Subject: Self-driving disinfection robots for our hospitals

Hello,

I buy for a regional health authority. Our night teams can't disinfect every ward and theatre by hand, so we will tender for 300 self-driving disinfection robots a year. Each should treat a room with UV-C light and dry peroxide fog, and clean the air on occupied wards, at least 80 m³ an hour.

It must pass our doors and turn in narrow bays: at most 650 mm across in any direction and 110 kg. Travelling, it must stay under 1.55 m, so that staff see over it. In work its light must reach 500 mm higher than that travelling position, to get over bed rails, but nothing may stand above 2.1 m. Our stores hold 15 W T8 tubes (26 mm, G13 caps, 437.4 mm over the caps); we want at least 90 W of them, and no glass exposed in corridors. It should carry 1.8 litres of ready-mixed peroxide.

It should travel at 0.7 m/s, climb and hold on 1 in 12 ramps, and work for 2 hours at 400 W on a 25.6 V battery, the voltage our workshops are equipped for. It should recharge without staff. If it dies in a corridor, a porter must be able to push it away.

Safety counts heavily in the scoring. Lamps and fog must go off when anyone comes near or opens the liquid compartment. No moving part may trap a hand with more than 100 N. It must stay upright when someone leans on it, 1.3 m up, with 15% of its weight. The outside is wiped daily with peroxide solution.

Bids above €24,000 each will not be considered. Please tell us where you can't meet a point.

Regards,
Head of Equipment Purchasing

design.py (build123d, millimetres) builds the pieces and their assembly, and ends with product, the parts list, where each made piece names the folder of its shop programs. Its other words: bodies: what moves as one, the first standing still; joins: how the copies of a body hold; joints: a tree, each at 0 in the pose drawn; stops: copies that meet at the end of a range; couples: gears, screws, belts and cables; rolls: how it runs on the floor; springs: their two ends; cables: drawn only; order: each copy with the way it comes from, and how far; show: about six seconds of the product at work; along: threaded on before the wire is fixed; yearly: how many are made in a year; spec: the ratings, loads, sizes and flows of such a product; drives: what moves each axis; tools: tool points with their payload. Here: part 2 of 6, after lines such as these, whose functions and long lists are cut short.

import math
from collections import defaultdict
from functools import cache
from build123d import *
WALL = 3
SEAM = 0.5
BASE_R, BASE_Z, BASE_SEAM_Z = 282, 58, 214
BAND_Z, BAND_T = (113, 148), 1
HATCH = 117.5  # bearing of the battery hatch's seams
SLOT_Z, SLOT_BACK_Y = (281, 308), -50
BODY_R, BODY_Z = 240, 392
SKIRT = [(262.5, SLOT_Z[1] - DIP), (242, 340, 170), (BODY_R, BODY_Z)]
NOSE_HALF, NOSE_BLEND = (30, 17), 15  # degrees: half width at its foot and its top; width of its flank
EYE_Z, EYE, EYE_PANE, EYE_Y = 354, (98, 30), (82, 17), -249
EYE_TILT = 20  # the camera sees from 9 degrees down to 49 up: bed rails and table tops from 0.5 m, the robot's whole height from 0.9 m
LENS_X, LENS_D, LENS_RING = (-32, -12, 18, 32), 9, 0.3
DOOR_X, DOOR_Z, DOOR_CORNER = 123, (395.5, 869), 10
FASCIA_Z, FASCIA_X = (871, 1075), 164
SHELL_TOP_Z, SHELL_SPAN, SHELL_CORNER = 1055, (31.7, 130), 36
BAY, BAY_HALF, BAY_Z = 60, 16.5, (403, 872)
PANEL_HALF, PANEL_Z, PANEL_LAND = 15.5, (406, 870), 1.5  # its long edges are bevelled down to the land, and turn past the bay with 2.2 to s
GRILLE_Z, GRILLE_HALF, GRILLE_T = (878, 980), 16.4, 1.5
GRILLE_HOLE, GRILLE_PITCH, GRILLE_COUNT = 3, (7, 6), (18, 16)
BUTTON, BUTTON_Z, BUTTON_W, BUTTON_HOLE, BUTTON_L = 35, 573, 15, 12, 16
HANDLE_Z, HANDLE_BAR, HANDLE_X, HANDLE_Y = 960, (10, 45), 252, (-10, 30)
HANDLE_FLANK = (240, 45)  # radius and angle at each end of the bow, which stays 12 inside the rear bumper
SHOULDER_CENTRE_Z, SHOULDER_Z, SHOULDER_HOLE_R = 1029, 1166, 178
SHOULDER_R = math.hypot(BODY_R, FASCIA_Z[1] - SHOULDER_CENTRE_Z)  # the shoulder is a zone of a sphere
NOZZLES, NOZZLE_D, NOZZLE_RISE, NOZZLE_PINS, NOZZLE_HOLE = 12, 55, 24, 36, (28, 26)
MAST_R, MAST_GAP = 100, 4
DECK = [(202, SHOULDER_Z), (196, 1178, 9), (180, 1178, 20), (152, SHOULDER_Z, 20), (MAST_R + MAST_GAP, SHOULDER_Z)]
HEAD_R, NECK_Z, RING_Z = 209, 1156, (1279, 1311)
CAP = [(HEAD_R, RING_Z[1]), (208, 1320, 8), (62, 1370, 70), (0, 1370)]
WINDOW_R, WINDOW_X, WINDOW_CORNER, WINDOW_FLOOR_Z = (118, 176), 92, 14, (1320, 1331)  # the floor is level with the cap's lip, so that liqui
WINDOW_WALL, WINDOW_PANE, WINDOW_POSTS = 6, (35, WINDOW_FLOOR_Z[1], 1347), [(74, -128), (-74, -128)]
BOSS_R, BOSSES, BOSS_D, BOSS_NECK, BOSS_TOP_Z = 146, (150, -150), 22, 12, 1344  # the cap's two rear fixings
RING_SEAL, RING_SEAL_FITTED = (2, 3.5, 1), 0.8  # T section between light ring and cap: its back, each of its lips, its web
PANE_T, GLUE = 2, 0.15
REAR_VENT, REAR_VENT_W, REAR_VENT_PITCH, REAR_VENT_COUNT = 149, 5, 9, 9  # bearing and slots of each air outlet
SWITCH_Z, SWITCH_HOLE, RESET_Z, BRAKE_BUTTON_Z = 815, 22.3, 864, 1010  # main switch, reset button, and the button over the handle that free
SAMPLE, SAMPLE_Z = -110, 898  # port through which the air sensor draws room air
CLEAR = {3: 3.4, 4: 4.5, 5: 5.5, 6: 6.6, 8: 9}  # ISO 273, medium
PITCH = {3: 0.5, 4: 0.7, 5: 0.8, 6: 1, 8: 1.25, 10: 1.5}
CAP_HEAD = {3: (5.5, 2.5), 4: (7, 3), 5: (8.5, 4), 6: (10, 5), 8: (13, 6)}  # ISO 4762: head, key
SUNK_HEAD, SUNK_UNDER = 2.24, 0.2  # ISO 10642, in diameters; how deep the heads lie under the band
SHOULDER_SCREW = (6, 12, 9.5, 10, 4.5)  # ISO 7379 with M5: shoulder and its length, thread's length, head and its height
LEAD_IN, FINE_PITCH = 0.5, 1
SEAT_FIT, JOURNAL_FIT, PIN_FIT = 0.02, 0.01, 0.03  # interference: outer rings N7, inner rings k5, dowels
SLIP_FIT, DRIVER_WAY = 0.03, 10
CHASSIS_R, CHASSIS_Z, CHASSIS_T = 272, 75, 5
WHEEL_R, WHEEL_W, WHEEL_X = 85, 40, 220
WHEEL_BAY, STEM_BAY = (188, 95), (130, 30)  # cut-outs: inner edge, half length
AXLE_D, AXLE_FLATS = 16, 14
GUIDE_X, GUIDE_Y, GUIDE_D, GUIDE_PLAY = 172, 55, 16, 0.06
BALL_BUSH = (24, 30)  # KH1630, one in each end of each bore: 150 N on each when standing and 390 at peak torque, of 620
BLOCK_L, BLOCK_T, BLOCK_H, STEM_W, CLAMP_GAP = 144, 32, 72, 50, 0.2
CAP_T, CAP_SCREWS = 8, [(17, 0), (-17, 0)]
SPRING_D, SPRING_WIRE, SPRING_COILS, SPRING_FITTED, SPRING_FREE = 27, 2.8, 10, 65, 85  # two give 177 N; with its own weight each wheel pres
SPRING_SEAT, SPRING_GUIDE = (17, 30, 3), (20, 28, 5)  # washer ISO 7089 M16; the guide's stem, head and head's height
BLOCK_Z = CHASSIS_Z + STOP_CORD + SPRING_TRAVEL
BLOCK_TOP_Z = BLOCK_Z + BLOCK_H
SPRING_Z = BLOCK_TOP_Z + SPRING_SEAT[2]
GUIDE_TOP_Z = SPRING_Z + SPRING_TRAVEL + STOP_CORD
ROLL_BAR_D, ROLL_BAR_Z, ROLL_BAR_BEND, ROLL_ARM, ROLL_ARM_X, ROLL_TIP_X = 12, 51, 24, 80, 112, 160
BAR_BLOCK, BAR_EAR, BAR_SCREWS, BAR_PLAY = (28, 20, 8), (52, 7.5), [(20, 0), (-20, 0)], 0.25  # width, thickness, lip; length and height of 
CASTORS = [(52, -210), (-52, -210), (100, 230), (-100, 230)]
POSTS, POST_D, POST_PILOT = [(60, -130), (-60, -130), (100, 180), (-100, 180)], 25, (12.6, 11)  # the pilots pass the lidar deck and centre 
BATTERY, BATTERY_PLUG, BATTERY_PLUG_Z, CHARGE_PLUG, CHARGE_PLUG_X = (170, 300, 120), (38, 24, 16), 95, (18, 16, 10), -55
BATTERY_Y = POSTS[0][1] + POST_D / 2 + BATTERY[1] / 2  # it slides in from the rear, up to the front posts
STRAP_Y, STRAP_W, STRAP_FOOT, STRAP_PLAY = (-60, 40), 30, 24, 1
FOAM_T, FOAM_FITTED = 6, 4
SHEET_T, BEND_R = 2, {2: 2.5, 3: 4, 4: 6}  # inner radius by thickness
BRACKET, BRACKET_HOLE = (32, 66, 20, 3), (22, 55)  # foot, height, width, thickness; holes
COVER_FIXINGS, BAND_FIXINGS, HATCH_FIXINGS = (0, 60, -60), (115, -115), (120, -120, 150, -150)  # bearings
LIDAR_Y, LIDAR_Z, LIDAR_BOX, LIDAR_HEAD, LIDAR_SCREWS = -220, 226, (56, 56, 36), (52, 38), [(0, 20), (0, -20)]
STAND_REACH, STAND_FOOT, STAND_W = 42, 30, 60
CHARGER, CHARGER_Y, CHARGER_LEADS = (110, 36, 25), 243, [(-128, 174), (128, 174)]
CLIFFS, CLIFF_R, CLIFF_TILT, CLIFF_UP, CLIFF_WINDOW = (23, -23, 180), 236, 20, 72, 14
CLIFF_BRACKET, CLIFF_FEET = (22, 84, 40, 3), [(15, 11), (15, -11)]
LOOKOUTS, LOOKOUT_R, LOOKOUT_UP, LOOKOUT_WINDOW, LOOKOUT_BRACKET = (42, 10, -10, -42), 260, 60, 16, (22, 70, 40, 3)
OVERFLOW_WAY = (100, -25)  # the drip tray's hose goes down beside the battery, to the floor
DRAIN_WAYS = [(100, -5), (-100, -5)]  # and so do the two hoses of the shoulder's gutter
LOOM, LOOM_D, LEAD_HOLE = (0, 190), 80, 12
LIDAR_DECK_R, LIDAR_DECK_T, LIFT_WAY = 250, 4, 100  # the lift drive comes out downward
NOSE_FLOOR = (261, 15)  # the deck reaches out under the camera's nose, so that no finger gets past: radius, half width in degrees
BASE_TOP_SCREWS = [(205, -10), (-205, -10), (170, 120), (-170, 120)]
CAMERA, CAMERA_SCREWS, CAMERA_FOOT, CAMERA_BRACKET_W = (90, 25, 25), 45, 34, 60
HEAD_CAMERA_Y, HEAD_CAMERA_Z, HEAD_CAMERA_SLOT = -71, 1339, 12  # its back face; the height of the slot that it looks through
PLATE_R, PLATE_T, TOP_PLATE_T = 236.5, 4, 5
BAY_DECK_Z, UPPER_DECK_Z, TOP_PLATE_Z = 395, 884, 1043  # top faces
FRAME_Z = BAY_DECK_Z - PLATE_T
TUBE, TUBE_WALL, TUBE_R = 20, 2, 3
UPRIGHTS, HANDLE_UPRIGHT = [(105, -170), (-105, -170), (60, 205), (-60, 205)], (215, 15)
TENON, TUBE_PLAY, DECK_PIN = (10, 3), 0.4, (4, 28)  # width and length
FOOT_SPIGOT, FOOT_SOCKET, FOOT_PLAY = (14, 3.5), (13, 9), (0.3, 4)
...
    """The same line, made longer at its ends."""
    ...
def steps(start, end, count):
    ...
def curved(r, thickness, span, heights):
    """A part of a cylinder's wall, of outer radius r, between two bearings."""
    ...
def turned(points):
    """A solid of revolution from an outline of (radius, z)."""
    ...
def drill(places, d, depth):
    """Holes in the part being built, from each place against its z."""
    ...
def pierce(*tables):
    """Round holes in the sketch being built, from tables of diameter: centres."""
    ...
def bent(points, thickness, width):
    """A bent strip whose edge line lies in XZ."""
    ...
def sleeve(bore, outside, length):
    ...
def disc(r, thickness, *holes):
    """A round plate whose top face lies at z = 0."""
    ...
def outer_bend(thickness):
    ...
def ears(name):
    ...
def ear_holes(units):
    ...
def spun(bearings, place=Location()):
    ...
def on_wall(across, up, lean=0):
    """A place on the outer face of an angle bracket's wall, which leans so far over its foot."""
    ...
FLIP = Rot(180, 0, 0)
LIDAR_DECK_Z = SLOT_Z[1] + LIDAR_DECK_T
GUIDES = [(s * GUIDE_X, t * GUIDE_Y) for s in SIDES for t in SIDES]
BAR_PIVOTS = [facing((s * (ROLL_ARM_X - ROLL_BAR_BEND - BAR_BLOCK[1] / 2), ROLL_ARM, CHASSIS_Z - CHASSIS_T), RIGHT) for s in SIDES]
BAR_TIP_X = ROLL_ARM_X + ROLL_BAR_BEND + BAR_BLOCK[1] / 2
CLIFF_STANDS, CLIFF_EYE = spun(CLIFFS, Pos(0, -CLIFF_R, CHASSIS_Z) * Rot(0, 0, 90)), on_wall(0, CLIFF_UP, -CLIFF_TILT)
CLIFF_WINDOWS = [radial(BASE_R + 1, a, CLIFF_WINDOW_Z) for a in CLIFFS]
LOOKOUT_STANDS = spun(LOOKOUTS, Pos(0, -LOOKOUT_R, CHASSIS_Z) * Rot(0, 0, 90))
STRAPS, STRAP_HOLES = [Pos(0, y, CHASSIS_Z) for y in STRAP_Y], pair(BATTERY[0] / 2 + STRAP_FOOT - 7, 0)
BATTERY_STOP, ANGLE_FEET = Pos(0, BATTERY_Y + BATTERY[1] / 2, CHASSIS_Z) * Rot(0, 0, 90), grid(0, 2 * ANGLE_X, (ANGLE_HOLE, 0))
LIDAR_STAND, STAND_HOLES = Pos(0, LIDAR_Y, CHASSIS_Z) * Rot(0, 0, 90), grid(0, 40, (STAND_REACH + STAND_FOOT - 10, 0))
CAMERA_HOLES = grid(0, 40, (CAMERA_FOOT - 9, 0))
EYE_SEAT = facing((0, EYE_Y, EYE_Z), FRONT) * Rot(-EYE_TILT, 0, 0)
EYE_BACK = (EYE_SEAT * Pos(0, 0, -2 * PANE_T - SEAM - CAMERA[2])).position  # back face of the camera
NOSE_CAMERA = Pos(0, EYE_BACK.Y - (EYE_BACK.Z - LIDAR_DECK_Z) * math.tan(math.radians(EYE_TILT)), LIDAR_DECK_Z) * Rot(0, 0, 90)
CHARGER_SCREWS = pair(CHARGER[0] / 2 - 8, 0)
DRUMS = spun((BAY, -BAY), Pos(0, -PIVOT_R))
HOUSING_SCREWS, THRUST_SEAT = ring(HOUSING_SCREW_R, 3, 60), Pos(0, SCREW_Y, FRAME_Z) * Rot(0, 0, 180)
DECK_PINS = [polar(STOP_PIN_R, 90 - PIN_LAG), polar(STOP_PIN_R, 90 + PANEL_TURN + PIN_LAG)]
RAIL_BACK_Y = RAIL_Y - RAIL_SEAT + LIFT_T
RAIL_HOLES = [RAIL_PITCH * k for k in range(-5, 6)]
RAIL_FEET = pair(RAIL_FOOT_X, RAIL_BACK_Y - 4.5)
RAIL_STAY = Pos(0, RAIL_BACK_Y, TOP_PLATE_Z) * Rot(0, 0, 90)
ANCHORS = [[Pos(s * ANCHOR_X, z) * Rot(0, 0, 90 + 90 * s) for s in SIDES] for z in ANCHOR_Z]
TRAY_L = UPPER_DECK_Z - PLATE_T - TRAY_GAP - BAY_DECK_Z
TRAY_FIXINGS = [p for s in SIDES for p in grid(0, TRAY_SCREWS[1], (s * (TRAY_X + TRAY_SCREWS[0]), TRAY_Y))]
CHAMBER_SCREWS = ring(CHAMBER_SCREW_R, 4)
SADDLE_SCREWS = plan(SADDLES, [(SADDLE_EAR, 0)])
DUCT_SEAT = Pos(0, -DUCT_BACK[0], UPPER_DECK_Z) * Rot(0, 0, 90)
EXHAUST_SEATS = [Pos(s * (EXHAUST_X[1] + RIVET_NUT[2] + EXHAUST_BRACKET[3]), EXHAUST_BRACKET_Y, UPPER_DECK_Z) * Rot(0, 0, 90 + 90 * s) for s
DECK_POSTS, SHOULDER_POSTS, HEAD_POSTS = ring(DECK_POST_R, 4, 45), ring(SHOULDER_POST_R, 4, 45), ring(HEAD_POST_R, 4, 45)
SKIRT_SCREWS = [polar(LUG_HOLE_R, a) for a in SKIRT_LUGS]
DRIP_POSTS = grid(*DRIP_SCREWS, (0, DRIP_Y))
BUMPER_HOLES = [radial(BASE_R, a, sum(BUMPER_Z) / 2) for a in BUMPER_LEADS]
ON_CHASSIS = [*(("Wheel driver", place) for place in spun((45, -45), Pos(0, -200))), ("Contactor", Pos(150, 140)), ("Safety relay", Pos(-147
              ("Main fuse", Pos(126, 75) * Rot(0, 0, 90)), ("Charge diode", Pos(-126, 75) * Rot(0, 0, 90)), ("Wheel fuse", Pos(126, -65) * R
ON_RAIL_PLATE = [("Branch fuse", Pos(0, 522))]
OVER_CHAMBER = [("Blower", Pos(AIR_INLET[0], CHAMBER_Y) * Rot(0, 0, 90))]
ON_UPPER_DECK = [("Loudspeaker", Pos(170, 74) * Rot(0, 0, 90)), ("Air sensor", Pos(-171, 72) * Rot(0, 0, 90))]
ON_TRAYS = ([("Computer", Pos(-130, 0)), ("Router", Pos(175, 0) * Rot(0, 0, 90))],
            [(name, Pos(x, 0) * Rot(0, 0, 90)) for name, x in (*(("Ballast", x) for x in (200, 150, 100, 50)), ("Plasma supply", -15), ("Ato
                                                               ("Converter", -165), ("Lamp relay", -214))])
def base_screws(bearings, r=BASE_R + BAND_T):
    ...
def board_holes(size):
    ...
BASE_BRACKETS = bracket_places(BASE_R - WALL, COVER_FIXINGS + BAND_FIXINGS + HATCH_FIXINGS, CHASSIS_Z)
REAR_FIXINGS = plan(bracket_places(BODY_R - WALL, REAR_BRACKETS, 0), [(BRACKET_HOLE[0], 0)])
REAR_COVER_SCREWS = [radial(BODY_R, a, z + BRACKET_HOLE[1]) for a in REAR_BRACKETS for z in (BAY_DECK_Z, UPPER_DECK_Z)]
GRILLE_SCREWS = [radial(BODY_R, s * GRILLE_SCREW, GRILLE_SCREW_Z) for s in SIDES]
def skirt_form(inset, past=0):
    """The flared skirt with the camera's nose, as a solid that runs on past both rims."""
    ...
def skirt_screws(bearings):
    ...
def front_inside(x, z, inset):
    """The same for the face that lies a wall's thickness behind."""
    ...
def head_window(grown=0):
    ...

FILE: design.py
def make_shoulder_deck():
    with BuildPart() as deck:
        with BuildSketch(Plane.XZ):
            add(strip(run_on(DECK, 5, 0), WALL))
        revolve(axis=Axis.Z)
        add(Pos(0, 0, SHOULDER_Z - 10) * sleeve(2 * SHOULDER_HOLE_R, 2 * BODY_R, 10), mode=CUT)
        drill([(*p, SHOULDER_Z) for p in DECK_POSTS], CLEAR[5], WALL)
        drill([(*p, SHOULDER_Z) for p in DRAINS], DRAIN_D, WALL)
    return deck.part


WIPER_RING_TAPS = {10: DRAINS}


def make_wiper_ring():
    with BuildPart() as keeper:
        add(disc(*WIPER_RING, WIPER_RING_TAPS, {2 * (MAST_R + MAST_GAP): [(0, 0)]}))
        Cylinder(*WIPER_GROOVE, align=HIGH, mode=CUT)
    return keeper.part


# ---- Covers that are cut flat and bent hot
COVER_SPAN, HATCH_SPAN, BASE_COVER_Z = (-HATCH, HATCH), (HATCH + 0.2, 359.8 - HATCH), (BASE_Z, BASE_SEAM_Z - SEAM)


def base_wall(r, thickness, span, heights, fixings):
    with BuildPart() as wall:
        add(curved(r, thickness, span, heights))
        drill(base_screws(fixings, r + 1), CLEAR[3] + 0.2, 2 * WALL)
    return wall.part


def make_base_cover():
    with BuildPart() as cover:
        add(base_wall(BASE_R, WALL, COVER_SPAN, BASE_COVER_Z, BAND_FIXINGS))
        with Locations(*base_screws(COVER_FIXINGS, BASE_R)):
            CounterSinkHole(CLEAR[3] / 2, 3 * SUNK_HEAD / 2 + SUNK_UNDER, 2 * WALL, 90)
        drill(BUMPER_HOLES[:1], LEAD_HOLE, 2 * WALL)
        drill(CLIFF_WINDOWS[:2], CLIFF_WINDOW, 2 * WALL)
        drill([radial(BASE_R + 1, a, CHASSIS_Z + LOOKOUT_UP) for a in LOOKOUTS], LOOKOUT_WINDOW, 2 * WALL)
    return cover.part


def make_base_hatch():
    with BuildPart() as hatch:
        add(base_wall(BASE_R, WALL, HATCH_SPAN, BASE_COVER_Z, HATCH_FIXINGS))
        drill(BUMPER_HOLES[1:], LEAD_HOLE, 2 * WALL)
        drill(CLIFF_WINDOWS[2:], CLIFF_WINDOW, 2 * WALL)
    return hatch.part


def make_dark_band():
    return base_wall(BASE_R + BAND_T, BAND_T, COVER_SPAN, BAND_Z, BAND_FIXINGS)


def make_hatch_band():
    return base_wall(BASE_R + BAND_T, BAND_T, HATCH_SPAN, BAND_Z, HATCH_FIXINGS)


def make_light_ring():
    return curved(HEAD_R, WALL, (-179.9, 179.9), (RING_Z[0] + GLUE, RING_Z[1] - RING_SEAL_FITTED))


def make_collar():
    start = math.degrees(math.asin(FASCIA_X / (BODY_R - WALL))) + 0.05
    return curved(BODY_R, WALL, (start, 360 - start), (SHELL_TOP_Z, FASCIA_Z[1] - GLUE))


def degrees_of(width):
    return math.degrees(width / BODY_R)


@cache
def side_shell():
    foot = 90 + degrees_of(HANDLE_UPRIGHT[1])
    corner, corner_z = SHELL_SPAN[0] - degrees_of(DOOR_CORNER + GLUE), DOOR_Z[0] + DOOR_CORNER - 2 * SEAM
    windows = [(BAY, BAY_HALF, BAY_Z), (BAY, BAY_HALF, (GRILLE_Z[0] - SEAM, GRILLE_Z[1] + SEAM)),
               (foot, degrees_of(FORK[0] / 2 + 1), (HANDLE_Z - HANDLE_BAR[1] / 2 - SEAM, HANDLE_Z + HANDLE_BAR[1] / 2 + SEAM))]
    with BuildPart() as shell:
        add(curved(BODY_R, WALL, SHELL_SPAN, (BODY_Z + GLUE, SHELL_TOP_Z)))
        fillet(shell.edges().group_by(Axis.Z)[-1].sort_by(Axis.Y)[0], SHELL_CORNER)
        add(curved(BODY_R, WALL, (corner + degrees_of(WALL), SHELL_SPAN[0]), (BODY_Z + GLUE, corner_z)))  # gusset under the door's corner
        drill([radial(BODY_R + 1, corner, corner_z)], 2 * DOOR_CORNER, 2 * WALL)
        for middle, half, heights in windows:
            add(curved(BODY_R + 1, 2 * WALL, (middle - half, middle + half), heights), mode=CUT)
    return shell.part


BUTTON_PLACE, RESET_PLACE, SAMPLE_PLACE = radial(BODY_R, BUTTON, BUTTON_Z), radial(BODY_R, 180, RESET_Z), radial(BODY_R, SAMPLE, SAMPLE_Z)
BRAKE_BUTTON_PLACE = radial(BODY_R, 180, BRAKE_BUTTON_Z)


def make_left_shell():
    with BuildPart() as shell:
        add(side_shell())
        drill([BUTTON_PLACE * Pos(0, 0, 1)], BUTTON_HOLE, 2 * WALL)
    return shell.part


def make_right_shell():
    with BuildPart() as shell:
        add(side_shell())
        mirror(about=Plane.YZ, mode=Mode.REPLACE)
        drill([SAMPLE_PLACE * Pos(0, 0, 1)], LEAD_HOLE, 2 * WALL)
    return shell.part


def make_shell_rib():  # it stiffens the shell on either side of a lamp bay
    with BuildPart() as rib:
        with BuildSketch():
            RectangleRounded(SHELL_RIB[0], SHELL_RIB_Z[1] - SHELL_RIB_Z[0], WALL)
        extrude(amount=SHELL_RIB[1] / 2, both=True)
    return rib.part


def make_rear_cover():
    edge, half = SHELL_SPAN[1] + degrees_of(SEAM), degrees_of(EXHAUST_OUT[2][0] / 2)
    rows = list(GridLocations(0, REAR_VENT_PITCH, 1, REAR_VENT_COUNT))
    with BuildPart() as cover:
        add(curved(BODY_R, WALL, (edge, 360 - edge), (BODY_Z + SEAM, SHELL_TOP_Z)))
        vent = curved(BODY_R + 1, 2 * WALL, (-half, half), (-REAR_VENT_W / 2, REAR_VENT_W / 2))
        with Locations(*[Pos(0, 0, DUCT_Z + row.position.Y) * Rot(0, 0, s * REAR_VENT) for s in SIDES for row in rows]):
            add(vent, mode=CUT)
        drill([place * Pos(0, 0, 1) for place in REAR_COVER_SCREWS], CLEAR[3] + 0.2, 2 * WALL)
        drill([radial(BODY_R + 1, 180, SWITCH_Z)], SWITCH_HOLE, 2 * WALL)
        drill([place * Pos(0, 0, 1) for place in (RESET_PLACE, BRAKE_BUTTON_PLACE)], BUTTON_HOLE, 2 * WALL)
    return cover.part


PANEL_EDGE = polar(BODY_R - WALL + PANEL_LAND, PANEL_HALF)


def make_lamp_panel():
    x, y = PANEL_EDGE
    with BuildPart() as panel:
        add(curved(BODY_R, WALL, (-PANEL_HALF, PANEL_HALF), PANEL_Z))
        with BuildSketch(Plane.XY.offset(PANEL_Z[0])):
            add(outline([(x + WALL, y + WALL), (x + WALL, y - WALL), (x - WALL, y - WALL)]))
            mirror(about=Plane.YZ)
        extrude(amount=PANEL_Z[1] - PANEL_Z[0], mode=CUT)
    return panel.part


def make_grille():
    spots = [radial(BODY_R + 1, degrees_of(p.position.X), sum(GRILLE_Z) / 2 + p.position.Y) for p in GridLocations(*GRILLE_PITCH, *GRILLE_COUNT)]
    with BuildPart() as grille:
        add(curved(BODY_R, GRILLE_T, (-GRILLE_HALF, GRILLE_HALF), GRILLE_Z))
        drill([p for p in spots if min((p.position - s.position).length for s in GRILLE_SCREWS) > GRILLE_PITCH[0]], GRILLE_HOLE, 2 * WALL)
        drill([place * Pos(0, 0, 1) for place in GRILLE_SCREWS], CLEAR[4], 2 * WALL)
    return grille.part


def make_head_pane():
    return curved(WINDOW_R[0] + PANE_T, PANE_T, (-WINDOW_PANE[0], WINDOW_PANE[0]), WINDOW_PANE[1:])


# ---- Fittings in the skin
def make_head_bezel():
    under_cap = parallel(CAP, WALL + GLUE)
    with BuildPart() as bezel:
        extrude(Pos(0, 0, WINDOW_FLOOR_Z[0]) * head_window(WINDOW_WALL), amount=50)
        add(turned([(0, under_cap[0][1]), *under_cap]), mode=Mode.INTERSECT)
        extrude(Pos(0, 0, WINDOW_FLOOR_Z[0]) * head_window(-GLUE), amount=WINDOW_FLOOR_Z[1] - WINDOW_FLOOR_Z[0])
        extrude(Pos(0, 0, WINDOW_FLOOR_Z[1]) * head_window(), amount=50, mode=CUT)
        with BuildSketch(Plane.XZ):
            with Locations((0, HEAD_CAMERA_Z)):
                SlotOverall(CAMERA[0], HEAD_CAMERA_SLOT)
        extrude(amount=WINDOW_R[0] + 1, mode=CUT)
        drill([(*p, WINDOW_FLOOR_Z[1]) for p in WINDOW_POSTS], CLEAR[4], WINDOW_FLOOR_Z[1] - WINDOW_FLOOR_Z[0])
    return bezel.part


def make_cap_boss():
    under_cap = parallel(CAP, WALL + GLUE)
    with BuildPart() as boss:
        with Locations((0, -BOSS_R, WINDOW_FLOOR_Z[0])):
            Cylinder(BOSS_D / 2, BOSS_TOP_Z - WINDOW_FLOOR_Z[0], align=LOW)
        add(turned([(0, under_cap[0][1]), *under_cap]), mode=Mode.INTERSECT)
        with Locations((0, -BOSS_R, WINDOW_FLOOR_Z[0])):
            Cylinder(BOSS_NECK / 2 - GLUE, BOSS_TOP_Z - WINDOW_FLOOR_Z[0], align=LOW)
        drill([(0, -BOSS_R, BOSS_TOP_Z)], CLEAR[4], BOSS_TOP_Z - WINDOW_FLOOR_Z[0])
    return boss.part


def make_nose_bezel():
    seat = Plane(EYE_SEAT)
    with BuildPart() as bezel:
        with BuildSketch(Plane(facing((0, EYE_Y, EYE_Z), FRONT))):
            SlotOverall(EYE[0] - 2 * GLUE, EYE[1] - 2 * GLUE)
        extrude(amount=20, both=True)
        split(bisect_by=seat.offset(-2 * PANE_T))
        add(skirt_form(0), mode=Mode.INTERSECT)
        for rise, flare in ((0, 0.6), (18, 13)):
            with BuildSketch(seat.offset(rise)):
                SlotOverall(EYE_PANE[0] + flare, EYE_PANE[1] + 0.7 * flare)
        loft(mode=CUT)
        with BuildSketch(seat.offset(18)):
            SlotOverall(EYE_PANE[0] + flare, EYE_PANE[1] + 0.7 * flare)
        extrude(amount=10, mode=CUT)
        for depth, grown in ((PANE_T, 0.6), (2 * PANE_T, -5)):
            with BuildSketch(seat):
                SlotOverall(EYE_PANE[0] + grown, EYE_PANE[1] + 0.7 * grown)
            extrude(amount=-depth, mode=CUT)
    return bezel.part


def make_nose_pane():
    with BuildPart() as pane:
        with BuildSketch():
            SlotOverall(*EYE_PANE)
        extrude(amount=-PANE_T)
        with BuildSketch(), Locations(*[(x, 0) for x in LENS_X]):  # an engraved ring round each lens
            Circle(LENS_D / 2 + LENS_RING / 2)
            Circle(LENS_D / 2 - LENS_RING / 2, mode=CUT)
        extrude(amount=-LENS_RING, mode=CUT)
    return pane.part

def nozzle_line():
    """Half a nozzle's section: its front, from the tip of the bore to the rim, and its back, from the rim to the tip."""
    r, spigot, seat, bead = NOZZLE_D / 2, NOZZLE_SPIGOT / 2, NOZZLE_SEAL[2] - NOZZLE_L, -NOZZLE_SEAL[1] - NOZZLE_L
    sag, tip = r * r / (2 * SHOULDER_R), bead - 3
    front = [(spigot - 1.2, tip), (spigot + 0.1, -6), (NOZZLE_MOUTH / 2, 0, 2), (r / 2, 0, 50), (r, -sag)]
    back = [(r - 0.1, -sag - NOZZLE_WALL), (r / 2, -NOZZLE_WALL), (NOZZLE_MOUTH / 2 + 1.3, -NOZZLE_WALL), (spigot + 2.9, -7), (spigot + 1.3, seat),
            (spigot, seat), (spigot, bead), (spigot + NOZZLE_BEAD, bead - 0.6), (spigot + NOZZLE_BEAD, bead - 1.2), (spigot - NOZZLE_BEAD, tip)]
    return front, back


def make_nozzle():
    front, back = nozzle_line()
    with BuildPart() as nozzle:
        add(turned(front + back))
        drill(pair(NOZZLE_PINS / 2, 0), NOZZLE_PIN_D, 2 * NOZZLE_WALL)
    return nozzle.part


HANDLE_FIXINGS = [facing((s * (HANDLE_X + HANDLE_BAR[0]), HANDLE_UPRIGHT[1], HANDLE_Z + t * HANDLE_SCREWS / 2), (s, 0, 0)) for s in SIDES for t in SIDES]
HANDLE_MID_X, FLANK_TURN = HANDLE_X + HANDLE_BAR[0] / 2, math.radians(HANDLE_FLANK[1])
HANDLE_BENDS = [HANDLE_FLANK, ((HANDLE_MID_X - HANDLE_FLANK[0] * (1 - math.cos(FLANK_TURN))) / math.cos(FLANK_TURN), 180 - 2 * HANDLE_FLANK[1]), HANDLE_FLANK]


def make_handle():
    with BuildPart() as handle:
        with BuildLine(Plane.XY.offset(HANDLE_Z)):
            edge = Line((HANDLE_MID_X, HANDLE_Y[0]), (HANDLE_MID_X, HANDLE_Y[1]))
            for radius, angle in HANDLE_BENDS:
                edge = JernArc(tuple(edge @ 1)[:2], edge % 1, radius, angle)
            Line(edge @ 1, (-HANDLE_MID_X, HANDLE_Y[0]))
        with BuildSketch(Plane(facing((HANDLE_MID_X, HANDLE_Y[0], HANDLE_Z), FRONT))):
            RectangleRounded(*HANDLE_BAR, TUBE_R)
        sweep()
        with Locations(*HANDLE_FIXINGS):
            CounterSinkHole(CLEAR[6] / 2, 6 * SUNK_HEAD / 2, HANDLE_BAR[0], 90)
    return handle.part


HANDLE_FOOT_L = HANDLE_X - HANDLE_UPRIGHT[0] - TUBE / 2 - RIVET_NUT[2]


def make_handle_foot():
    with BuildPart() as foot:
        with BuildSketch():
            RectangleRounded(FORK[0], HANDLE_BAR[1], TUBE_R)
            pierce({FORK_HOLE: grid(0, HANDLE_SCREWS)})
        extrude(amount=-HANDLE_FOOT_L - FORK[2])
        with Locations((0, 0, -HANDLE_FOOT_L)):
            Box(FORK[1], HANDLE_BAR[1], FORK[2], align=HIGH, mode=CUT)
    return foot.part


def lug(room, z, hole, height=LUG_T):
    """A block that is bonded inside a round cover."""
    with BuildPart() as block:
        with Locations((0, -LUG_R, z)):
            Box(LUG_W, 50, height, align=(Align.CENTER, Align.MAX, Align.MIN))
        fillet(block.edges().filter_by(Axis.Z), 4)
        add(room, mode=Mode.INTERSECT)
        drill([(0, -LUG_HOLE_R, z + height)], hole, height)
    return block.part


def make_shell_lug():
    return lug(Solid.make_cylinder(BODY_R - WALL, LUG_T), 0, INSERT_HOLE)


SKIRT_INSERT = skirt_screws([0])[0] * Pos(0, 0, -WALL - GLUE)


def make_skirt_lug():
    side = parallel(SKIRT, WALL + GLUE / 2)
    with BuildPart() as block:
        add(lug(turned([(0, side[0][1]), *side, (0, side[-1][1])]), LIDAR_DECK_Z, CLEAR[4], SKIRT_LUG_T))
        drill([SKIRT_INSERT * Pos(0, 0, 1)], INSERT_HOLE, INSERT_DEEP)
    return block.part


def front_rib(z, end, holes):
    """A rib that is bonded behind the door or the fascia; end: the corners of its back edge on one side."""
    half, sections = end[-1][0], []
    for level in steps(z, z + LUG_T, 2):
        front = [Vector(x, -front_inside(x, level, WALL + GLUE), level) for x in steps(-half, half, round(half / 2))]
        back = [front[-1], *(Vector(x, y, level) for x, y in end[::-1]), *(Vector(-x, y, level) for x, y in end), front[0]]
        sections.append(Face(Wire([Edge.make_spline(front), *(Edge.make_line(a, b) for a, b in zip(back, back[1:]))])))
    with BuildPart() as rib:
        loft(sections)
        for d, centres in holes.items():
            drill([(*p, z + LUG_T) for p in centres], d, LUG_T)
    return rib.part


def make_door_foot_rib():
    z, back, (width, length) = BAY_DECK_Z + WASHER[2], RIB_END[-1][1], BOLT_RAMP
    with BuildPart() as rib:
        add(front_rib(z, RIB_END, {HINGE_HOLE: [HINGE]}))
        with BuildSketch(Plane.YZ.offset(DOOR_SENSOR[0])):
            add(outline([(back, z), (back + length, z + BOLT_STROKE), (back + length, z + LUG_T), (back, z + LUG_T)]))
        extrude(amount=width / 2, both=True)
        with BuildSketch(Plane.XY.offset(z)):
            with Locations((DOOR_SENSOR[0], DOOR_SENSOR[1] - BOLT_SLOT / 2)):
                SlotCenterToCenter(BOLT_SLOT, HINGE_HOLE, rotation=90)
        extrude(amount=LUG_T, mode=CUT)
    return rib.part


HEAD_RIB_HOLES = {HINGE_HOLE: [HINGE], MAGNET[0] + 0.2: [DOOR_SENSOR]}


def make_door_head_rib():
    return front_rib(DOOR_Z[1] - LUG_T, RIB_END, HEAD_RIB_HOLES)


def make_door_knuckle():
    return sleeve(HINGE_HOLE, KNUCKLE_D, LUG_T)


def fascia_rib(z):
    return front_rib(z, [(FASCIA_RIBS[z] + 12, RIB_BACK_Y)], {CLEAR[4]: pair(FASCIA_RIBS[z], FASCIA_SCREW_Y)})


def make_fascia_foot_rib():
    return fascia_rib(UPPER_DECK_Z)


def make_fascia_head_rib():
    return fascia_rib(TOP_PLATE_Z)


# ---- Base
CHASSIS_TAPS = {5: plan([BATTERY_STOP], ANGLE_FEET) + plan(BAR_PIVOTS, BAR_SCREWS), 10: CASTORS,
                4: [*ear_holes(ON_CHASSIS), *plan(STRAPS, STRAP_HOLES), *plan([LIDAR_STAND], STAND_HOLES), *plan(CLIFF_STANDS + LOOKOUT_STANDS, CLIFF_FEET),
                    *plan(BASE_BRACKETS, [(BRACKET_HOLE[0], 0)]), *plan([Pos(0, CHARGER_Y)], CHARGER_SCREWS)]}
CHASSIS_WAYS = [OVERFLOW_WAY, *DRAIN_WAYS, *CHARGER_LEADS]


def make_chassis():
    with BuildPart() as chassis:
        with BuildSketch():
            Circle(CHASSIS_R)
            for edge, half in (WHEEL_BAY, STEM_BAY):
                with Locations(*pair(edge + WHEEL_R, 0)):
                    RectangleRounded(2 * WHEEL_R, 2 * half, CHASSIS_T, mode=CUT)
            with Locations(*grid(BATTERY[0] / 2, BATTERY[1] * 0.4, (0, BATTERY_Y))):  # air under the battery
                SlotOverall(BATTERY[1] * 0.3, 36, rotation=90, mode=CUT)
            pierce(CHASSIS_TAPS, {CLEAR[8]: POSTS + GUIDES, LEAD_HOLE: CHASSIS_WAYS})
        extrude(amount=-CHASSIS_T)
    return chassis.part


BUSH_SEATS = [facing((s * GUIDE_Y, z - WHEEL_R, 0), way) for s in SIDES for z, way in ((BLOCK_TOP_Z, REAR), (BLOCK_Z, FRONT))]
CAP_THREADS, CAP_THREAD_L = [facing((x, CLAMP_GAP - AXLE_FLATS / 2, 0), FRONT) for x, _ in CAP_SCREWS], 16


def blind_thread(places, size, length):
    """A tapped hole in the part being built, with the tap drill's run-out and point."""
    core = round(size - PITCH[size] + 0.01, 1) / 2
    deep = length + 2 * PITCH[size]
    hole = turned([(0, 0), (size / 2, 0), (size / 2, -length), (core, -length), (core, -deep), (0, -deep - 0.6 * core)])
    with Locations(*places):
        add(hole, mode=CUT)


def axle_block_outline():
    low, high, foot = BLOCK_Z - WHEEL_R, BLOCK_TOP_Z - WHEEL_R, CLAMP_GAP - AXLE_FLATS / 2
    jaw = AXLE_D / 2 + 0.1
    half = [(jaw, AXLE_FLATS / 2, 4.2), (jaw, foot, 1), (STEM_W / 2, foot, 1), (STEM_W / 2, low, 5), (BLOCK_L / 2, low, 1), (BLOCK_L / 2, high, 1)]
    return outline(half + [(-x, *rest) for x, *rest in half[::-1]])


def make_axle_block():
    with BuildPart() as block:
        extrude(axle_block_outline(), amount=BLOCK_T / 2, both=True)
        with Locations(*BUSH_SEATS):
            CounterSinkHole(BALL_BUSH[0] / 2, BALL_BUSH[0] / 2 + LEAD_IN, BLOCK_H / 2, 90)
        blind_thread(CAP_THREADS, 6, CAP_THREAD_L)
    return block.part


AXLE_CAP_TAPS = {5: [(x, GUIDE_X - BAR_TIP_X) for x, _ in BAR_SCREWS]}


def make_axle_cap():
    """It reaches inward, to carry the block of the anti-roll bar."""
    with BuildPart() as cap:
        with BuildSketch():
            with Locations((0, 2 - BLOCK_T / 2)):
                RectangleRounded(STEM_W + 4, GUIDE_X - BAR_TIP_X + (BLOCK_T + BAR_BLOCK[1]) / 2, 3, align=(Align.CENTER, Align.MIN))
            pierce({CLEAR[6]: CAP_SCREWS}, AXLE_CAP_TAPS)
        extrude(amount=-CAP_T)
    return cap.part


ROLL_BAR_HALF = [(ROLL_ARM_X, ROLL_ARM, ROLL_BAR_BEND), (ROLL_ARM_X, 0, ROLL_BAR_BEND), (ROLL_TIP_X, 0)]


def make_anti_roll_bar():
    line = [(-x, *rest) for x, *rest in ROLL_BAR_HALF[::-1]] + ROLL_BAR_HALF
    with BuildPart() as bar:
        with BuildSketch(Plane.YZ.offset(-ROLL_TIP_X)):
            Circle(ROLL_BAR_D / 2)
        sweep(path=Wire(corners(line)[:-1]))
    return bar.part


BAR_SEATS = [facing((x, -BAR_EAR[1], 0), FRONT) for x, _ in BAR_SCREWS]


def make_bar_block():
    """A bearing that is open to one side. Those on the chassis and those on the axles face each other, which traps the bar."""
    width, thickness, lip = BAR_BLOCK
    drop, jaw = CHASSIS_Z - CHASSIS_T - ROLL_BAR_Z, ROLL_BAR_D + BAR_PLAY
    half = [(BAR_EAR[0] / 2, 0), (BAR_EAR[0] / 2, -BAR_EAR[1]), (width / 2, -BAR_EAR[1], 1), (width / 2, -drop - jaw / 2 - lip, 5)]
    with BuildPart() as block:
        with BuildSketch():
            add(outline(half + [(-x, *rest) for x, *rest in half[::-1]]))
            with Locations(((width - jaw) / 2, -drop)):
                SlotOverall(width, jaw, mode=CUT)
        extrude(amount=thickness / 2, both=True)
        drill(BAR_SEATS, CLEAR[5], BAR_EAR[1])
    return block.part


def stepped(stages, start=0):
    """The outline of a shaft from its stages (diameter, end), each smaller than the last, with a lead-in on each."""
    points = []
    for d, end in stages:
        points += [(d / 2, start), (d / 2, end - LEAD_IN), (d / 2 - LEAD_IN, end)]
        start = end
    return points


def shaft(line, bore=0):
    return turned([(bore / 2, line[0][1]), *line, (bore / 2, line[-1][1])])


GUIDE_L, POST_THREAD_L = GUIDE_TOP_Z - CHASSIS_Z, 26
GUIDE_LINE = [(GUIDE_D / 2 - LEAD_IN, 0), *stepped([(GUIDE_D, GUIDE_L)], LEAD_IN)]
SPRING_STEM_L = SPRING_Z + SPRING_FITTED - GUIDE_TOP_Z
SPRING_GUIDE_LINE = stepped([(SPRING_GUIDE[1], -SPRING_STEM_L), (SPRING_GUIDE[0], 0)], -SPRING_STEM_L - SPRING_GUIDE[2])
POST_L = SLOT_Z[1] - CHASSIS_Z
POST_LINE = stepped([(POST_D, POST_L), (POST_PILOT[0], POST_L + POST_PILOT[1])])


def make_guide_post():
    with BuildPart() as post:
        add(shaft(GUIDE_LINE))
        blind_thread([FLIP, Pos(0, 0, GUIDE_L)], 8, POST_THREAD_L)
    return post.part


def make_spring_guide():
    return shaft(SPRING_GUIDE_LINE, CLEAR[8])


def make_base_post():
    with BuildPart() as post:
        add(shaft(POST_LINE))
        blind_thread([FLIP, Pos(0, 0, POST_LINE[-1][1])], 8, POST_THREAD_L)
    return post.part


def make_wheel_spring():
    return sleeve(SPRING_D - 2 * SPRING_WIRE, SPRING_D, SPRING_FITTED)


STRAP_X, STRAP_H = BATTERY[0] / 2 + STRAP_PLAY, BATTERY[2] + FOAM_FITTED
STRAP_HALF = [(STRAP_X, STRAP_H, BEND_R[SHEET_T]), (STRAP_X, 0, outer_bend(SHEET_T)), (BATTERY[0] / 2 + STRAP_FOOT, 0)]
STRAP_LINE = [(-x, *rest) for x, *rest in STRAP_HALF[::-1]] + STRAP_HALF
STAND_H = LIDAR_Z - CHASSIS_Z - SHEET_T
STAND_LINE = [(-LIDAR_BOX[0] / 2, STAND_H), (STAND_REACH, STAND_H, BEND_R[SHEET_T]), (STAND_REACH, 0, outer_bend(SHEET_T)), (STAND_REACH + STAND_FOOT, 0)]


def make_battery_strap():
    with BuildPart() as strap:
        add(bent(STRAP_LINE, SHEET_T, STRAP_W))
        drill([(*p, SHEET_T) for p in STRAP_HOLES], CLEAR[4], SHEET_T)
    return strap.part


def make_lidar_stand():
    with BuildPart() as stand:
        add(bent(STAND_LINE, SHEET_T, STAND_W))
        drill([(*p, SHEET_T) for p in STAND_HOLES], CLEAR[4], SHEET_T)
        drill([(*p, STAND_H + SHEET_T) for p in LIDAR_SCREWS], CLEAR[3], SHEET_T)
    return stand.part


def angle_line(size, lean=0):
    foot, height, _, thickness = size
    return [polar(height, 180 - lean), (0, 0, outer_bend(thickness)), (foot, 0)]


def angle_bracket(size, foot_holes, foot_d, wall_holes, wall_d, lean=0):
    """Its wall's outer face rises from x = 0, and its foot points to +x."""
    width, thickness = size[2:]
    with BuildPart() as bracket:
        add(bent(angle_line(size, lean), thickness, width))
        drill([(*p, thickness) for p in foot_holes], foot_d, thickness)
        drill([on_wall(*p, lean) for p in wall_holes], wall_d, thickness)
    return bracket.part


CLIFF_TAPS, RADAR_TAPS, LOOKOUT_TAPS = ([(x, up) for x, _ in ears(name)]
                                        for name, up in (("Cliff sensor", CLIFF_UP), ("Presence radar", RADAR_DOWN), ("Obstacle sensor", LOOKOUT_UP)))


def make_cliff_bracket():
    with BuildPart() as bracket:
        add(angle_bracket(CLIFF_BRACKET, CLIFF_FEET, CLEAR[4], CLIFF_TAPS, 4, -CLIFF_TILT))
        drill([CLIFF_EYE], LEAD_HOLE, CLIFF_BRACKET[3])
    return bracket.part


def make_obstacle_bracket():
    return angle_bracket(LOOKOUT_BRACKET, CLIFF_FEET, CLEAR[4], LOOKOUT_TAPS, 4)


def make_radar_bracket():
    return angle_bracket(RADAR_BRACKET, RADAR_FEET, CLEAR[4], RADAR_TAPS, 4, -RADAR_TILT)


def make_cover_bracket():
    return angle_bracket(BRACKET, [(BRACKET_HOLE[0], 0)], CLEAR[4], [(0, BRACKET_HOLE[1])], 3)


NOSE_BRACKET = (CAMERA_FOOT, (EYE_BACK.Z - LIDAR_DECK_Z) / math.cos(math.radians(EYE_TILT)) + CAMERA[1] / 2, CAMERA_BRACKET_W, SHEET_T)
HEAD_BRACKET = (CAMERA_FOOT, HEAD_CAMERA_Z - HEAD_DECK_Z + CAMERA[1] / 2, CAMERA_BRACKET_W, SHEET_T)


def camera_bracket(size, lean=0):
    return angle_bracket(size, CAMERA_HOLES, CLEAR[4], pair(CAMERA_SCREWS / 2, size[1] - CAMERA[1] / 2), CLEAR[3], lean)


def make_nose_bracket():
    return camera_bracket(NOSE_BRACKET, EYE_TILT)


def make_head_bracket():
    return camera_bracket(HEAD_BRACKET)


LIDAR_DECK_TAPS = {4: [*BASE_TOP_SCREWS, *plan([NOSE_CAMERA], CAMERA_HOLES), *SKIRT_SCREWS]}


def make_lidar_deck():
    """Its openings are wider than the base top's, so that the loom touches only plastic."""
    r, half = NOSE_FLOOR
    first, last = (polar(LIDAR_DECK_R - 5, s * NOSE_HALF[0]) for s in SIDES)
    with BuildPart() as deck:
        with BuildSketch():
            Circle(LIDAR_DECK_R)
            add(outline([first, *((*polar(r, a), r / 2) for a in (half, 0, -half)), last]))
            pierce(LIDAR_DECK_TAPS, {POST_PILOT[0] + 0.4: POSTS, LIFT_WAY + 4: [(0, SCREW_Y)], LOOM_D + 4: [LOOM], LEAD_HOLE: [OVERFLOW_WAY, *DRAIN_WAYS]})
        extrude(amount=-LIDAR_DECK_T)
    return deck.part


def bare_board(size):
    with BuildPart() as board:
        with BuildSketch():
            Rectangle(*size)
            pierce({3.2: board_holes(size)})
        extrude(amount=BOARD_T)
    return board.part


def make_power_board():
    return bare_board(POWER_BOARD)


def make_control_board():
    return bare_board(CONTROL_BOARD)


# ---- Welded frame
def lug_holes(z):
    return [polar(LUG_HOLE_R, s * a) for s in SIDES for a in SHELL_LUGS[z]]


DUCT_SCREWS = plan(spun((BAY, -BAY), DUCT_SEAT), DUCT_FEET)
LATCH_PLACE = facing((LATCH_X, RIB_BACK_Y + STRIKE[1] + PLUNGER[2], UPPER_DECK_Z - PLATE_T - LATCH_DROP), DOWN, FRONT)
BAY_DECK_TAPS = {4: [*plan(DRUMS, HOUSING_SCREWS + WORM_POSTS), *plan([THRUST_SEAT], HOUSING_SCREWS + grid(*LIFT_MOUNT)), *LOW_BUFFERS,
                     *DRIP_POSTS, *lug_holes(BAY_DECK_Z), *REAR_FIXINGS], LOCK_NOSE: [DOOR_SENSOR]}
BAY_DECK_DOWELS = {STOP_PIN[0] - PIN_FIT: [*plan(DRUMS, DECK_PINS), HINGE]}
CHAMBER_FIXINGS = plan([Pos(0, CHAMBER_Y)], CHAMBER_SCREWS)
DRIVER_WAYS = {CAP_HEAD[8][0] + 3: POSTS, DRIVER_WAY: lug_holes(BAY_DECK_Z)}  # straight down to the screws on the bay deck
UPPER_DECK_TAPS = {3: plan([LATCH_PLACE], LATCH_SCREWS), SENSOR[0]: [*plan(DRUMS, pair(STOP_PIN_R, 0)), DOOR_SENSOR],
                   4: [*plan(DRUMS, HOUSING_SCREWS), *DUCT_SCREWS, *CHAMBER_FIXINGS, *lug_holes(UPPER_DECK_Z), *ear_holes(ON_UPPER_DECK + OVER_CHAMBER),
                       *pair(FASCIA_RIBS[UPPER_DECK_Z], FASCIA_SCREW_Y), *REAR_FIXINGS, *TRAY_FIXINGS, *plan(EXHAUST_SEATS, EXHAUST_FEET)]}
UPPER_DECK_DOWELS = {HINGE_PIN - PIN_FIT: [HINGE]}
CABLE_WAYS = {LOOM_D: [LOOM], GROMMET_D: GROMMETS}
TOP_PLATE_TAPS = {4: [*lug_holes(TOP_PLATE_Z), *SADDLE_SCREWS, *pair(FASCIA_RIBS[TOP_PLATE_Z], FASCIA_SCREW_Y)],
                  5: [*DECK_POSTS, *SHOULDER_POSTS, *plan([RAIL_STAY], ANGLE_FEET)]}


def tenon_windows():
    with Locations(*UPRIGHTS, *pair(*HANDLE_UPRIGHT)):
        Rectangle(TENON[0] + TUBE_PLAY, TUBE + TUBE_PLAY, mode=CUT)


def make_bay_deck():
    close, wide = (FOOT_SPIGOT[0] + play for play in FOOT_PLAY)
    with BuildPart() as deck:
        with BuildSketch():
            Circle(PLATE_R)
            with Locations((0, 30)):
                SlotOverall(190, 70, mode=CUT)
            pierce(BAY_DECK_TAPS, BAY_DECK_DOWELS, CABLE_WAYS, {LEAD_HOLE: DRAIN_WAYS, CLEAR[4]: TRAY_FIXINGS, CLEAR[5]: RAIL_FEET, HOUSING_BORE: [(0, SCREW_Y)]})
            pierce({DRIVER_WAY: CHAMBER_FIXINGS, 2 * DRIVER_WAY: [OVERFLOW], close: POSTS[:1], wide: POSTS[1:3]})
            with Locations(POSTS[3]):
                SlotOverall(wide, close, rotation=math.degrees(math.atan2(POSTS[3][1] - POSTS[0][1], POSTS[3][0] - POSTS[0][0])), mode=CUT)
            tenon_windows()
            pivot_forks()
        extrude(amount=-PLATE_T)
    return deck.part


def pivot_forks():
    """Seats of the bearing housings, open to the rim so that the lamp carriers slide in."""
    with Locations(*DRUMS):
        Circle(HOUSING_PILOT / 2 + 0.15, mode=CUT)
        Rectangle(PIVOT_COLLAR[0] + 1, BODY_R - PIVOT_R, align=(Align.CENTER, Align.MAX), mode=CUT)


def mast_way():
    Circle(MAST_R + 5, mode=CUT)
    RectangleRounded(LIFT_W + 8, RAIL_BACK_Y + 6, PLATE_T, align=(Align.CENTER, Align.MIN), mode=CUT)

def make_upper_deck():
    chain_back = (COLUMN_BACK_Y + RAIL_BACK_Y + CHAIN[1]) / 2 + CHAIN_R
    with BuildPart() as deck:
        with BuildSketch():
            Circle(PLATE_R)
            mast_way()
            with Locations(*UPRIGHTS, *pair(*HANDLE_UPRIGHT)):
                RectangleRounded(TUBE + TUBE_PLAY, TUBE + TUBE_PLAY, TUBE_R, mode=CUT)
            with Locations(*pair(ANCHOR_X - PLATE_T, 0)):  # ways of the cable chains, and of the leads from them to the mast
                RectangleRounded(ANCHOR[0] + 4 * PLATE_T, chain_back + 5, PLATE_T, align=(Align.CENTER, Align.MIN), mode=CUT)
            with Locations((0, CHAMBER_Y)):  # the seals of blower and riser sit on the chamber's lid
                SlotOverall(CHAMBER_D, RISER_SEAT + 6, mode=CUT)
            pierce(UPPER_DECK_TAPS, UPPER_DECK_DOWELS, CABLE_WAYS, DRIVER_WAYS, {LEAD_HOLE: DRAINS})
            pivot_forks()
        extrude(amount=-PLATE_T)
    return deck.part


def make_top_plate():
    with BuildPart() as plate:
        with BuildSketch():
            Circle(PLATE_R)
            mast_way()
            with Locations(*pair(152, 62)):  # over the screws of trays, loudspeaker and air sensor
                RectangleRounded(54, 120, 6, mode=CUT)
            with Locations(*ear_holes(OVER_CHAMBER)):
                SlotOverall(3 * DRIVER_WAY, DRIVER_WAY, rotation=90, mode=CUT)
            pierce(TOP_PLATE_TAPS, DRIVER_WAYS, {RISER[0] + 2: [(RISER_X, CHAMBER_Y)], LEAD_HOLE: DRAINS})
            tenon_windows()
            pierce({DRIVER_WAY: DUCT_SCREWS + lug_holes(UPPER_DECK_Z), 2 * DRIVER_WAY: pair(FASCIA_RIBS[UPPER_DECK_Z], FASCIA_SCREW_Y), HOUSING_D: plan(DRUMS)})
        extrude(amount=-TOP_PLATE_T)
    return plate.part


UPRIGHT_L = TOP_PLATE_Z - TOP_PLATE_T - BAY_DECK_Z
DECK_PIN_Z = UPPER_DECK_Z - PLATE_T - DECK_PIN[0] / 2 - BAY_DECK_Z
RIVET_NUT_SEATS = [facing((TUBE / 2, 0, HANDLE_Z - BAY_DECK_Z + s * HANDLE_SCREWS / 2), LEFT) for s in SIDES]


def make_upright():
    with BuildPart() as tube:
        with BuildSketch(Plane.XY.offset(-TENON[1])):
            RectangleRounded(TUBE, TUBE, TUBE_R)
            RectangleRounded(TUBE - 2 * TUBE_WALL, TUBE - 2 * TUBE_WALL, TUBE_R - TUBE_WALL, mode=CUT)
        extrude(amount=UPRIGHT_L + 2 * TENON[1])
        with Locations(*[(x, 0, z) for x, z in grid(TUBE + TENON[0], UPRIGHT_L + TUBE, (0, UPRIGHT_L / 2))]):
            Box(TUBE, 2 * TUBE, TUBE, mode=CUT)
        drill([facing((TUBE / 2, 0, DECK_PIN_Z), LEFT)], DECK_PIN[0], TUBE)
    return tube.part


def make_handle_upright():
    with BuildPart() as tube:
        add(make_upright())
        drill(RIVET_NUT_SEATS, RIVET_NUT[0], TUBE_WALL)
    return tube.part


FOOT_L = FRAME_Z - LIDAR_DECK_Z
FOOT_LINE = stepped([(POST_D, FOOT_L), (FOOT_SPIGOT[0], FOOT_L + FOOT_SPIGOT[1])])
FOOT_BORE = [(FOOT_SOCKET[0] / 2 + 2 * LEAD_IN, 0), (FOOT_SOCKET[0] / 2, 2 * LEAD_IN), (FOOT_SOCKET[0] / 2, FOOT_SOCKET[1]), (CLEAR[8] / 2, FOOT_SOCKET[1])]


def make_frame_foot():
    return turned([*FOOT_LINE, (CLEAR[8] / 2, FOOT_LINE[-1][1]), *FOOT_BORE[::-1]])


TRAY_LINE = [(-TRAY_L / 2, TRAY_FLANGE), (-TRAY_L / 2, -TRAY_T, outer_bend(TRAY_T)), (TRAY_L / 2, -TRAY_T, outer_bend(TRAY_T)), (TRAY_L / 2, TRAY_FLANGE)]
TRAY_HEAD, TRAY_FOOT = ([facing((s * TRAY_L / 2, t * TRAY_SCREWS[1] / 2, TRAY_SCREWS[0]), (s, 0, 0)) for t in SIDES] for s in SIDES)
COMPUTER_TRAY_TAPS = {3: [Pos(CONTROL_BOARD_X + x, y) for x, y in board_holes(CONTROL_BOARD)], 4: TRAY_FOOT + [Pos(*p) for p in ear_holes(ON_TRAYS[0])]}
BALLAST_TRAY_TAPS = {4: TRAY_FOOT + [Pos(*p) for p in ear_holes(ON_TRAYS[1])]}


def tray(taps):
    with BuildPart() as sheet:
        add(bent(TRAY_LINE, TRAY_T, TRAY_W))
        for size, places in {**taps, CLEAR[4]: TRAY_HEAD}.items():
            drill(places, size, TRAY_T)
    return sheet.part


def make_computer_tray():
    return tray(COMPUTER_TRAY_TAPS)


def make_ballast_tray():
    return tray(BALLAST_TRAY_TAPS)


# ---- Mast lift. Its two plates are drawn lying, front face up at z = 0, with y the height above the floor.
SLIDE_TAPS = {4: plan(ANCHORS[0], ANCHOR_SCREWS), SENSOR[0]: [(0, LIFT_BLOCK_Z - PINCH_TRAVEL)]}
RAIL_SCREWS = [(s * RAIL_X, sum(RAIL_Z) / 2 + z) for s in SIDES for z in RAIL_HOLES[::s]]
RAIL_PLATE_TAPS = {3: plan([Pos(0, POWER_BOARD_Z)], board_holes(POWER_BOARD)), 4: RAIL_SCREWS + plan(ANCHORS[1], ANCHOR_SCREWS) + ear_holes(ON_RAIL_PLATE),
                   5: pair(ANGLE_X, TOP_PLATE_Z + ANGLE_HOLE), SENSOR[0]: [(LIMIT_X, NUT_Z - 12), (LIMIT_X, NUT_Z + NUT[2] + STROKE + 12)]}
RAIL_PLATE_HOLES = {CLEAR[5]: pair(TOP_BLOCK_SCREW_X, TOP_BLOCK_Z + TOP_BLOCK[2] / 2)}
RAIL_PLATE_ENDS, EDGE_THREAD_L = [facing((x, BAY_DECK_Z, RAIL_Y - RAIL_SEAT - y), FRONT) for x, y in RAIL_FEET], 12
SLIDE_HOLES = {CLEAR[4]: [p for s in SIDES for z in CARRIAGE_Z for p in grid(CARRIAGE_HOLES, CARRIAGE_HOLES, (s * RAIL_X, z))],
               CLEAR[5]: pair(NUT_SCREW_X, LIFT_BLOCK_Z + LIFT_BLOCK_SCREW_Z), CLEAR[6]: COLUMN_SCREWS}
NUT_SLOT_Z = (NUT_Z - HEAD_FLOAT + (NUT_SLOT - SHOULDER_SCREW[0]) / 2, NUT_Z + 1)  # centres of the ends
COUNTERBORE = (11, 6.2)


def make_rail_plate():
    with BuildPart() as plate:
        with BuildSketch():
            with Locations((0, BAY_DECK_Z)):
                Rectangle(LIFT_W, RAIL_PLATE_TOP - BAY_DECK_Z, align=(Align.CENTER, Align.MIN))
            for middle, length in RAIL_WINDOWS:
                with Locations((0, middle)):
                    RectangleRounded(RAIL_WINDOW_W, length, 12, mode=CUT)
            pierce(RAIL_PLATE_TAPS, RAIL_PLATE_HOLES)
        extrude(amount=-LIFT_T)
        with Locations(*pair(RAIL_X + RAIL_W / 2, 0)):  # a seat and a shoulder for each rail
            Box(2 * RAIL_W, 3 * RAIL_PLATE_TOP, RAIL_SEAT, align=HIGH, mode=CUT)
        blind_thread(RAIL_PLATE_ENDS, 5, EDGE_THREAD_L)
    return plate.part


def make_carriage_plate():
    with BuildPart() as plate:
        with BuildSketch():
            with Locations((0, sum(SLIDE_Z) / 2)):
                RectangleRounded(LIFT_W, SLIDE_Z[1] - SLIDE_Z[0], 4)
            pierce(SLIDE_HOLES, SLIDE_TAPS)
            with Locations(*pair(NUT_SCREW_X, sum(NUT_SLOT_Z) / 2)):
                SlotCenterToCenter(NUT_SLOT_Z[1] - NUT_SLOT_Z[0], NUT_SLOT, rotation=90, mode=CUT)
        extrude(amount=-LIFT_T)
        drill([Pos(*p, -LIFT_T) * FLIP for p in COLUMN_SCREWS], *COUNTERBORE)
    return plate.part


LIFT_BLOCK_BORE, LIFT_BLOCK_THREADS = SCREW_D + 2, [facing((s * NUT_SCREW_X, -NUT[1] / 2, LIFT_BLOCK_SCREW_Z), FRONT) for s in SIDES]


def make_lift_block():
    with BuildPart() as block:
        Box(*NUT, align=LOW)
        Cylinder(LIFT_BLOCK_BORE / 2, NUT[2], align=LOW, mode=CUT)
        with Locations(*[Pos(*p) * FLIP for p in pair(FLOAT_SPRING_X, 0)]):
            CounterSinkHole(FLOAT_POCKET / 2, FLOAT_POCKET / 2 + LEAD_IN, FLOAT_SPRING_FITTED, 90)
        blind_thread(LIFT_BLOCK_THREADS, 5, EDGE_THREAD_L)
    return block.part


def make_float_spring():
    return sleeve(FLOAT_SPRING_D - 2 * FLOAT_SPRING_WIRE, FLOAT_SPRING_D, FLOAT_SPRING_FITTED)


TOP_BLOCK_BACK = RAIL_Y - RAIL_SEAT - SCREW_Y
TOP_BLOCK_THREADS = [facing((s * TOP_BLOCK_SCREW_X, TOP_BLOCK_BACK, -TOP_BLOCK[2] / 2), REAR) for s in SIDES]


def make_top_block():
    """Its bearing is bonded in with retaining compound; the screw's upper end floats in it."""
    with BuildPart() as block:
        with BuildSketch():
            with Locations((0, TOP_BLOCK_BACK)):
                Rectangle(*TOP_BLOCK[:2], align=(Align.CENTER, Align.MAX))
            pierce({4: pair(TOP_BUFFER_X, 0)})
        extrude(amount=-TOP_BLOCK[2])
        CounterSinkHole((TOP_BEARING[1] + SLIP_FIT) / 2, TOP_BEARING[1] / 2 + LEAD_IN, TOP_BLOCK[2], 90)
        blind_thread(TOP_BLOCK_THREADS, 5, EDGE_THREAD_L)
    return block.part


def bearing_seat(bearing, depth, end):
    """The outline of a housing's bore, from its mouth at z = 0 inward."""
    r = (bearing[1] - SEAT_FIT) / 2
    return [(r + LEAD_IN, 0), (r, -LEAD_IN), (r, -depth), (HOUSING_BORE / 2, -depth), (HOUSING_BORE / 2, end)]


THRUST_HOUSING_L, PIVOT_HOUSING_L = 21, 11
THRUST_HOUSING = stepped([(HOUSING_D, 0)], -THRUST_HOUSING_L), bearing_seat(THRUST_BEARING, 2 * THRUST_BEARING[2], -THRUST_HOUSING_L)
PIVOT_HOUSING = stepped([(HOUSING_D, -PLATE_T), (HOUSING_PILOT, 0)], -PIVOT_HOUSING_L), bearing_seat(PIVOT_BEARING, PIVOT_BEARING[2] + SEAT_MOUTH, -PIVOT_HOUSING_L)


def housing(outside, bore):
    with BuildPart() as part:
        add(turned(outside + bore))
        drill(HOUSING_SCREWS, CLEAR[4], -outside[0][1])
    return part.part


def make_thrust_housing():
    return housing(*THRUST_HOUSING)


def make_pivot_housing():
    return housing(*PIVOT_HOUSING)


def make_lift_motor_plate():
    with BuildPart() as plate:
        with BuildSketch():
            RectangleRounded(LIFT_MOUNT[0] + 16, LIFT_MOUNT[1] + 16, 8)
            pierce({LIFT_MOTOR_BOSS + 0.3: [(0, 0)], CLEAR[4]: grid(*LIFT_MOUNT) + ring(LIFT_MOTOR_PCD / 2, 4, 45)})
        extrude(amount=PLATE_T)
    return plate.part


def make_angle_bracket():
    """Stays the rail plate, and stops the battery. Its holes for M5 are wide, so that it can be set."""
    return angle_bracket(ANGLE, ANGLE_FEET, CLEAR[6], pair(ANGLE_X, ANGLE_HOLE), CLEAR[6])


# ---- Mast, lowered and so
def trough_line(depth):
    """The face of the front lamp trough."""
    floor, half, flare = TROUGH
    lip = half + depth * math.tan(math.radians(flare))
    return [(lip, -floor - depth), (half, -floor, 2.5), (-half, -floor, 2.5), (-lip, -floor - depth)]


COLUMN_BACK_Y = SLIDE_Y - LIFT_T
COLUMN_THREADS = [facing((x, COLUMN_BACK_Y, z), REAR) for x, z in COLUMN_SCREWS]
PORT_THREAD_L = 14


def holder_holes(lamp):
    """Where the screws and the leads of a lamp's holders enter the face that they stand on."""
    seat = lambda z: [lamp * facing((0, -LAMP_RISE, s * z), REAR) for s in SIDES]
    return seat(HOLDER_SPAN / 2 - HOLDER_SCREW), seat(HOLDER_SPAN / 2 - HOLDER_LEAD_Z)


MAST_LAMPS = spun(TROUGHS, Pos(0, -TROUGH[0] - MAST_MIRROR_T - LAMP_RISE, MAST_LAMP_Z) * Rot(0, 0, 180))
CARRIER_LAMPS = [Pos(s * CARRIER_LAMP_X, MIRROR[1][1] + MIRROR_T + LAMP_RISE, sum(CARRIER_Z) / 2) for s in SIDES]


TROUGH_ENDS = [Pos(0, 0, MAST_LAMP_Z) * Rot(0, a, 0) * Pos(0, 0, -MAST_PANE[1] / 2) for a in (0, 180)]
END_THREAD = facing((0, -TROUGH[0], -TROUGH_END_T / 2), FRONT)
END_THREADS = [place for end in TROUGH_ENDS for place in spun(TROUGHS, end * END_THREAD)]


def column_outline(inset):
    with BuildSketch() as section:
        Circle(MAST_R - inset)
        with Locations(*spun(TROUGHS)):
            add(outline(parallel(trough_line(MAST_R / 2), -inset)), mode=CUT)
    return section.sketch
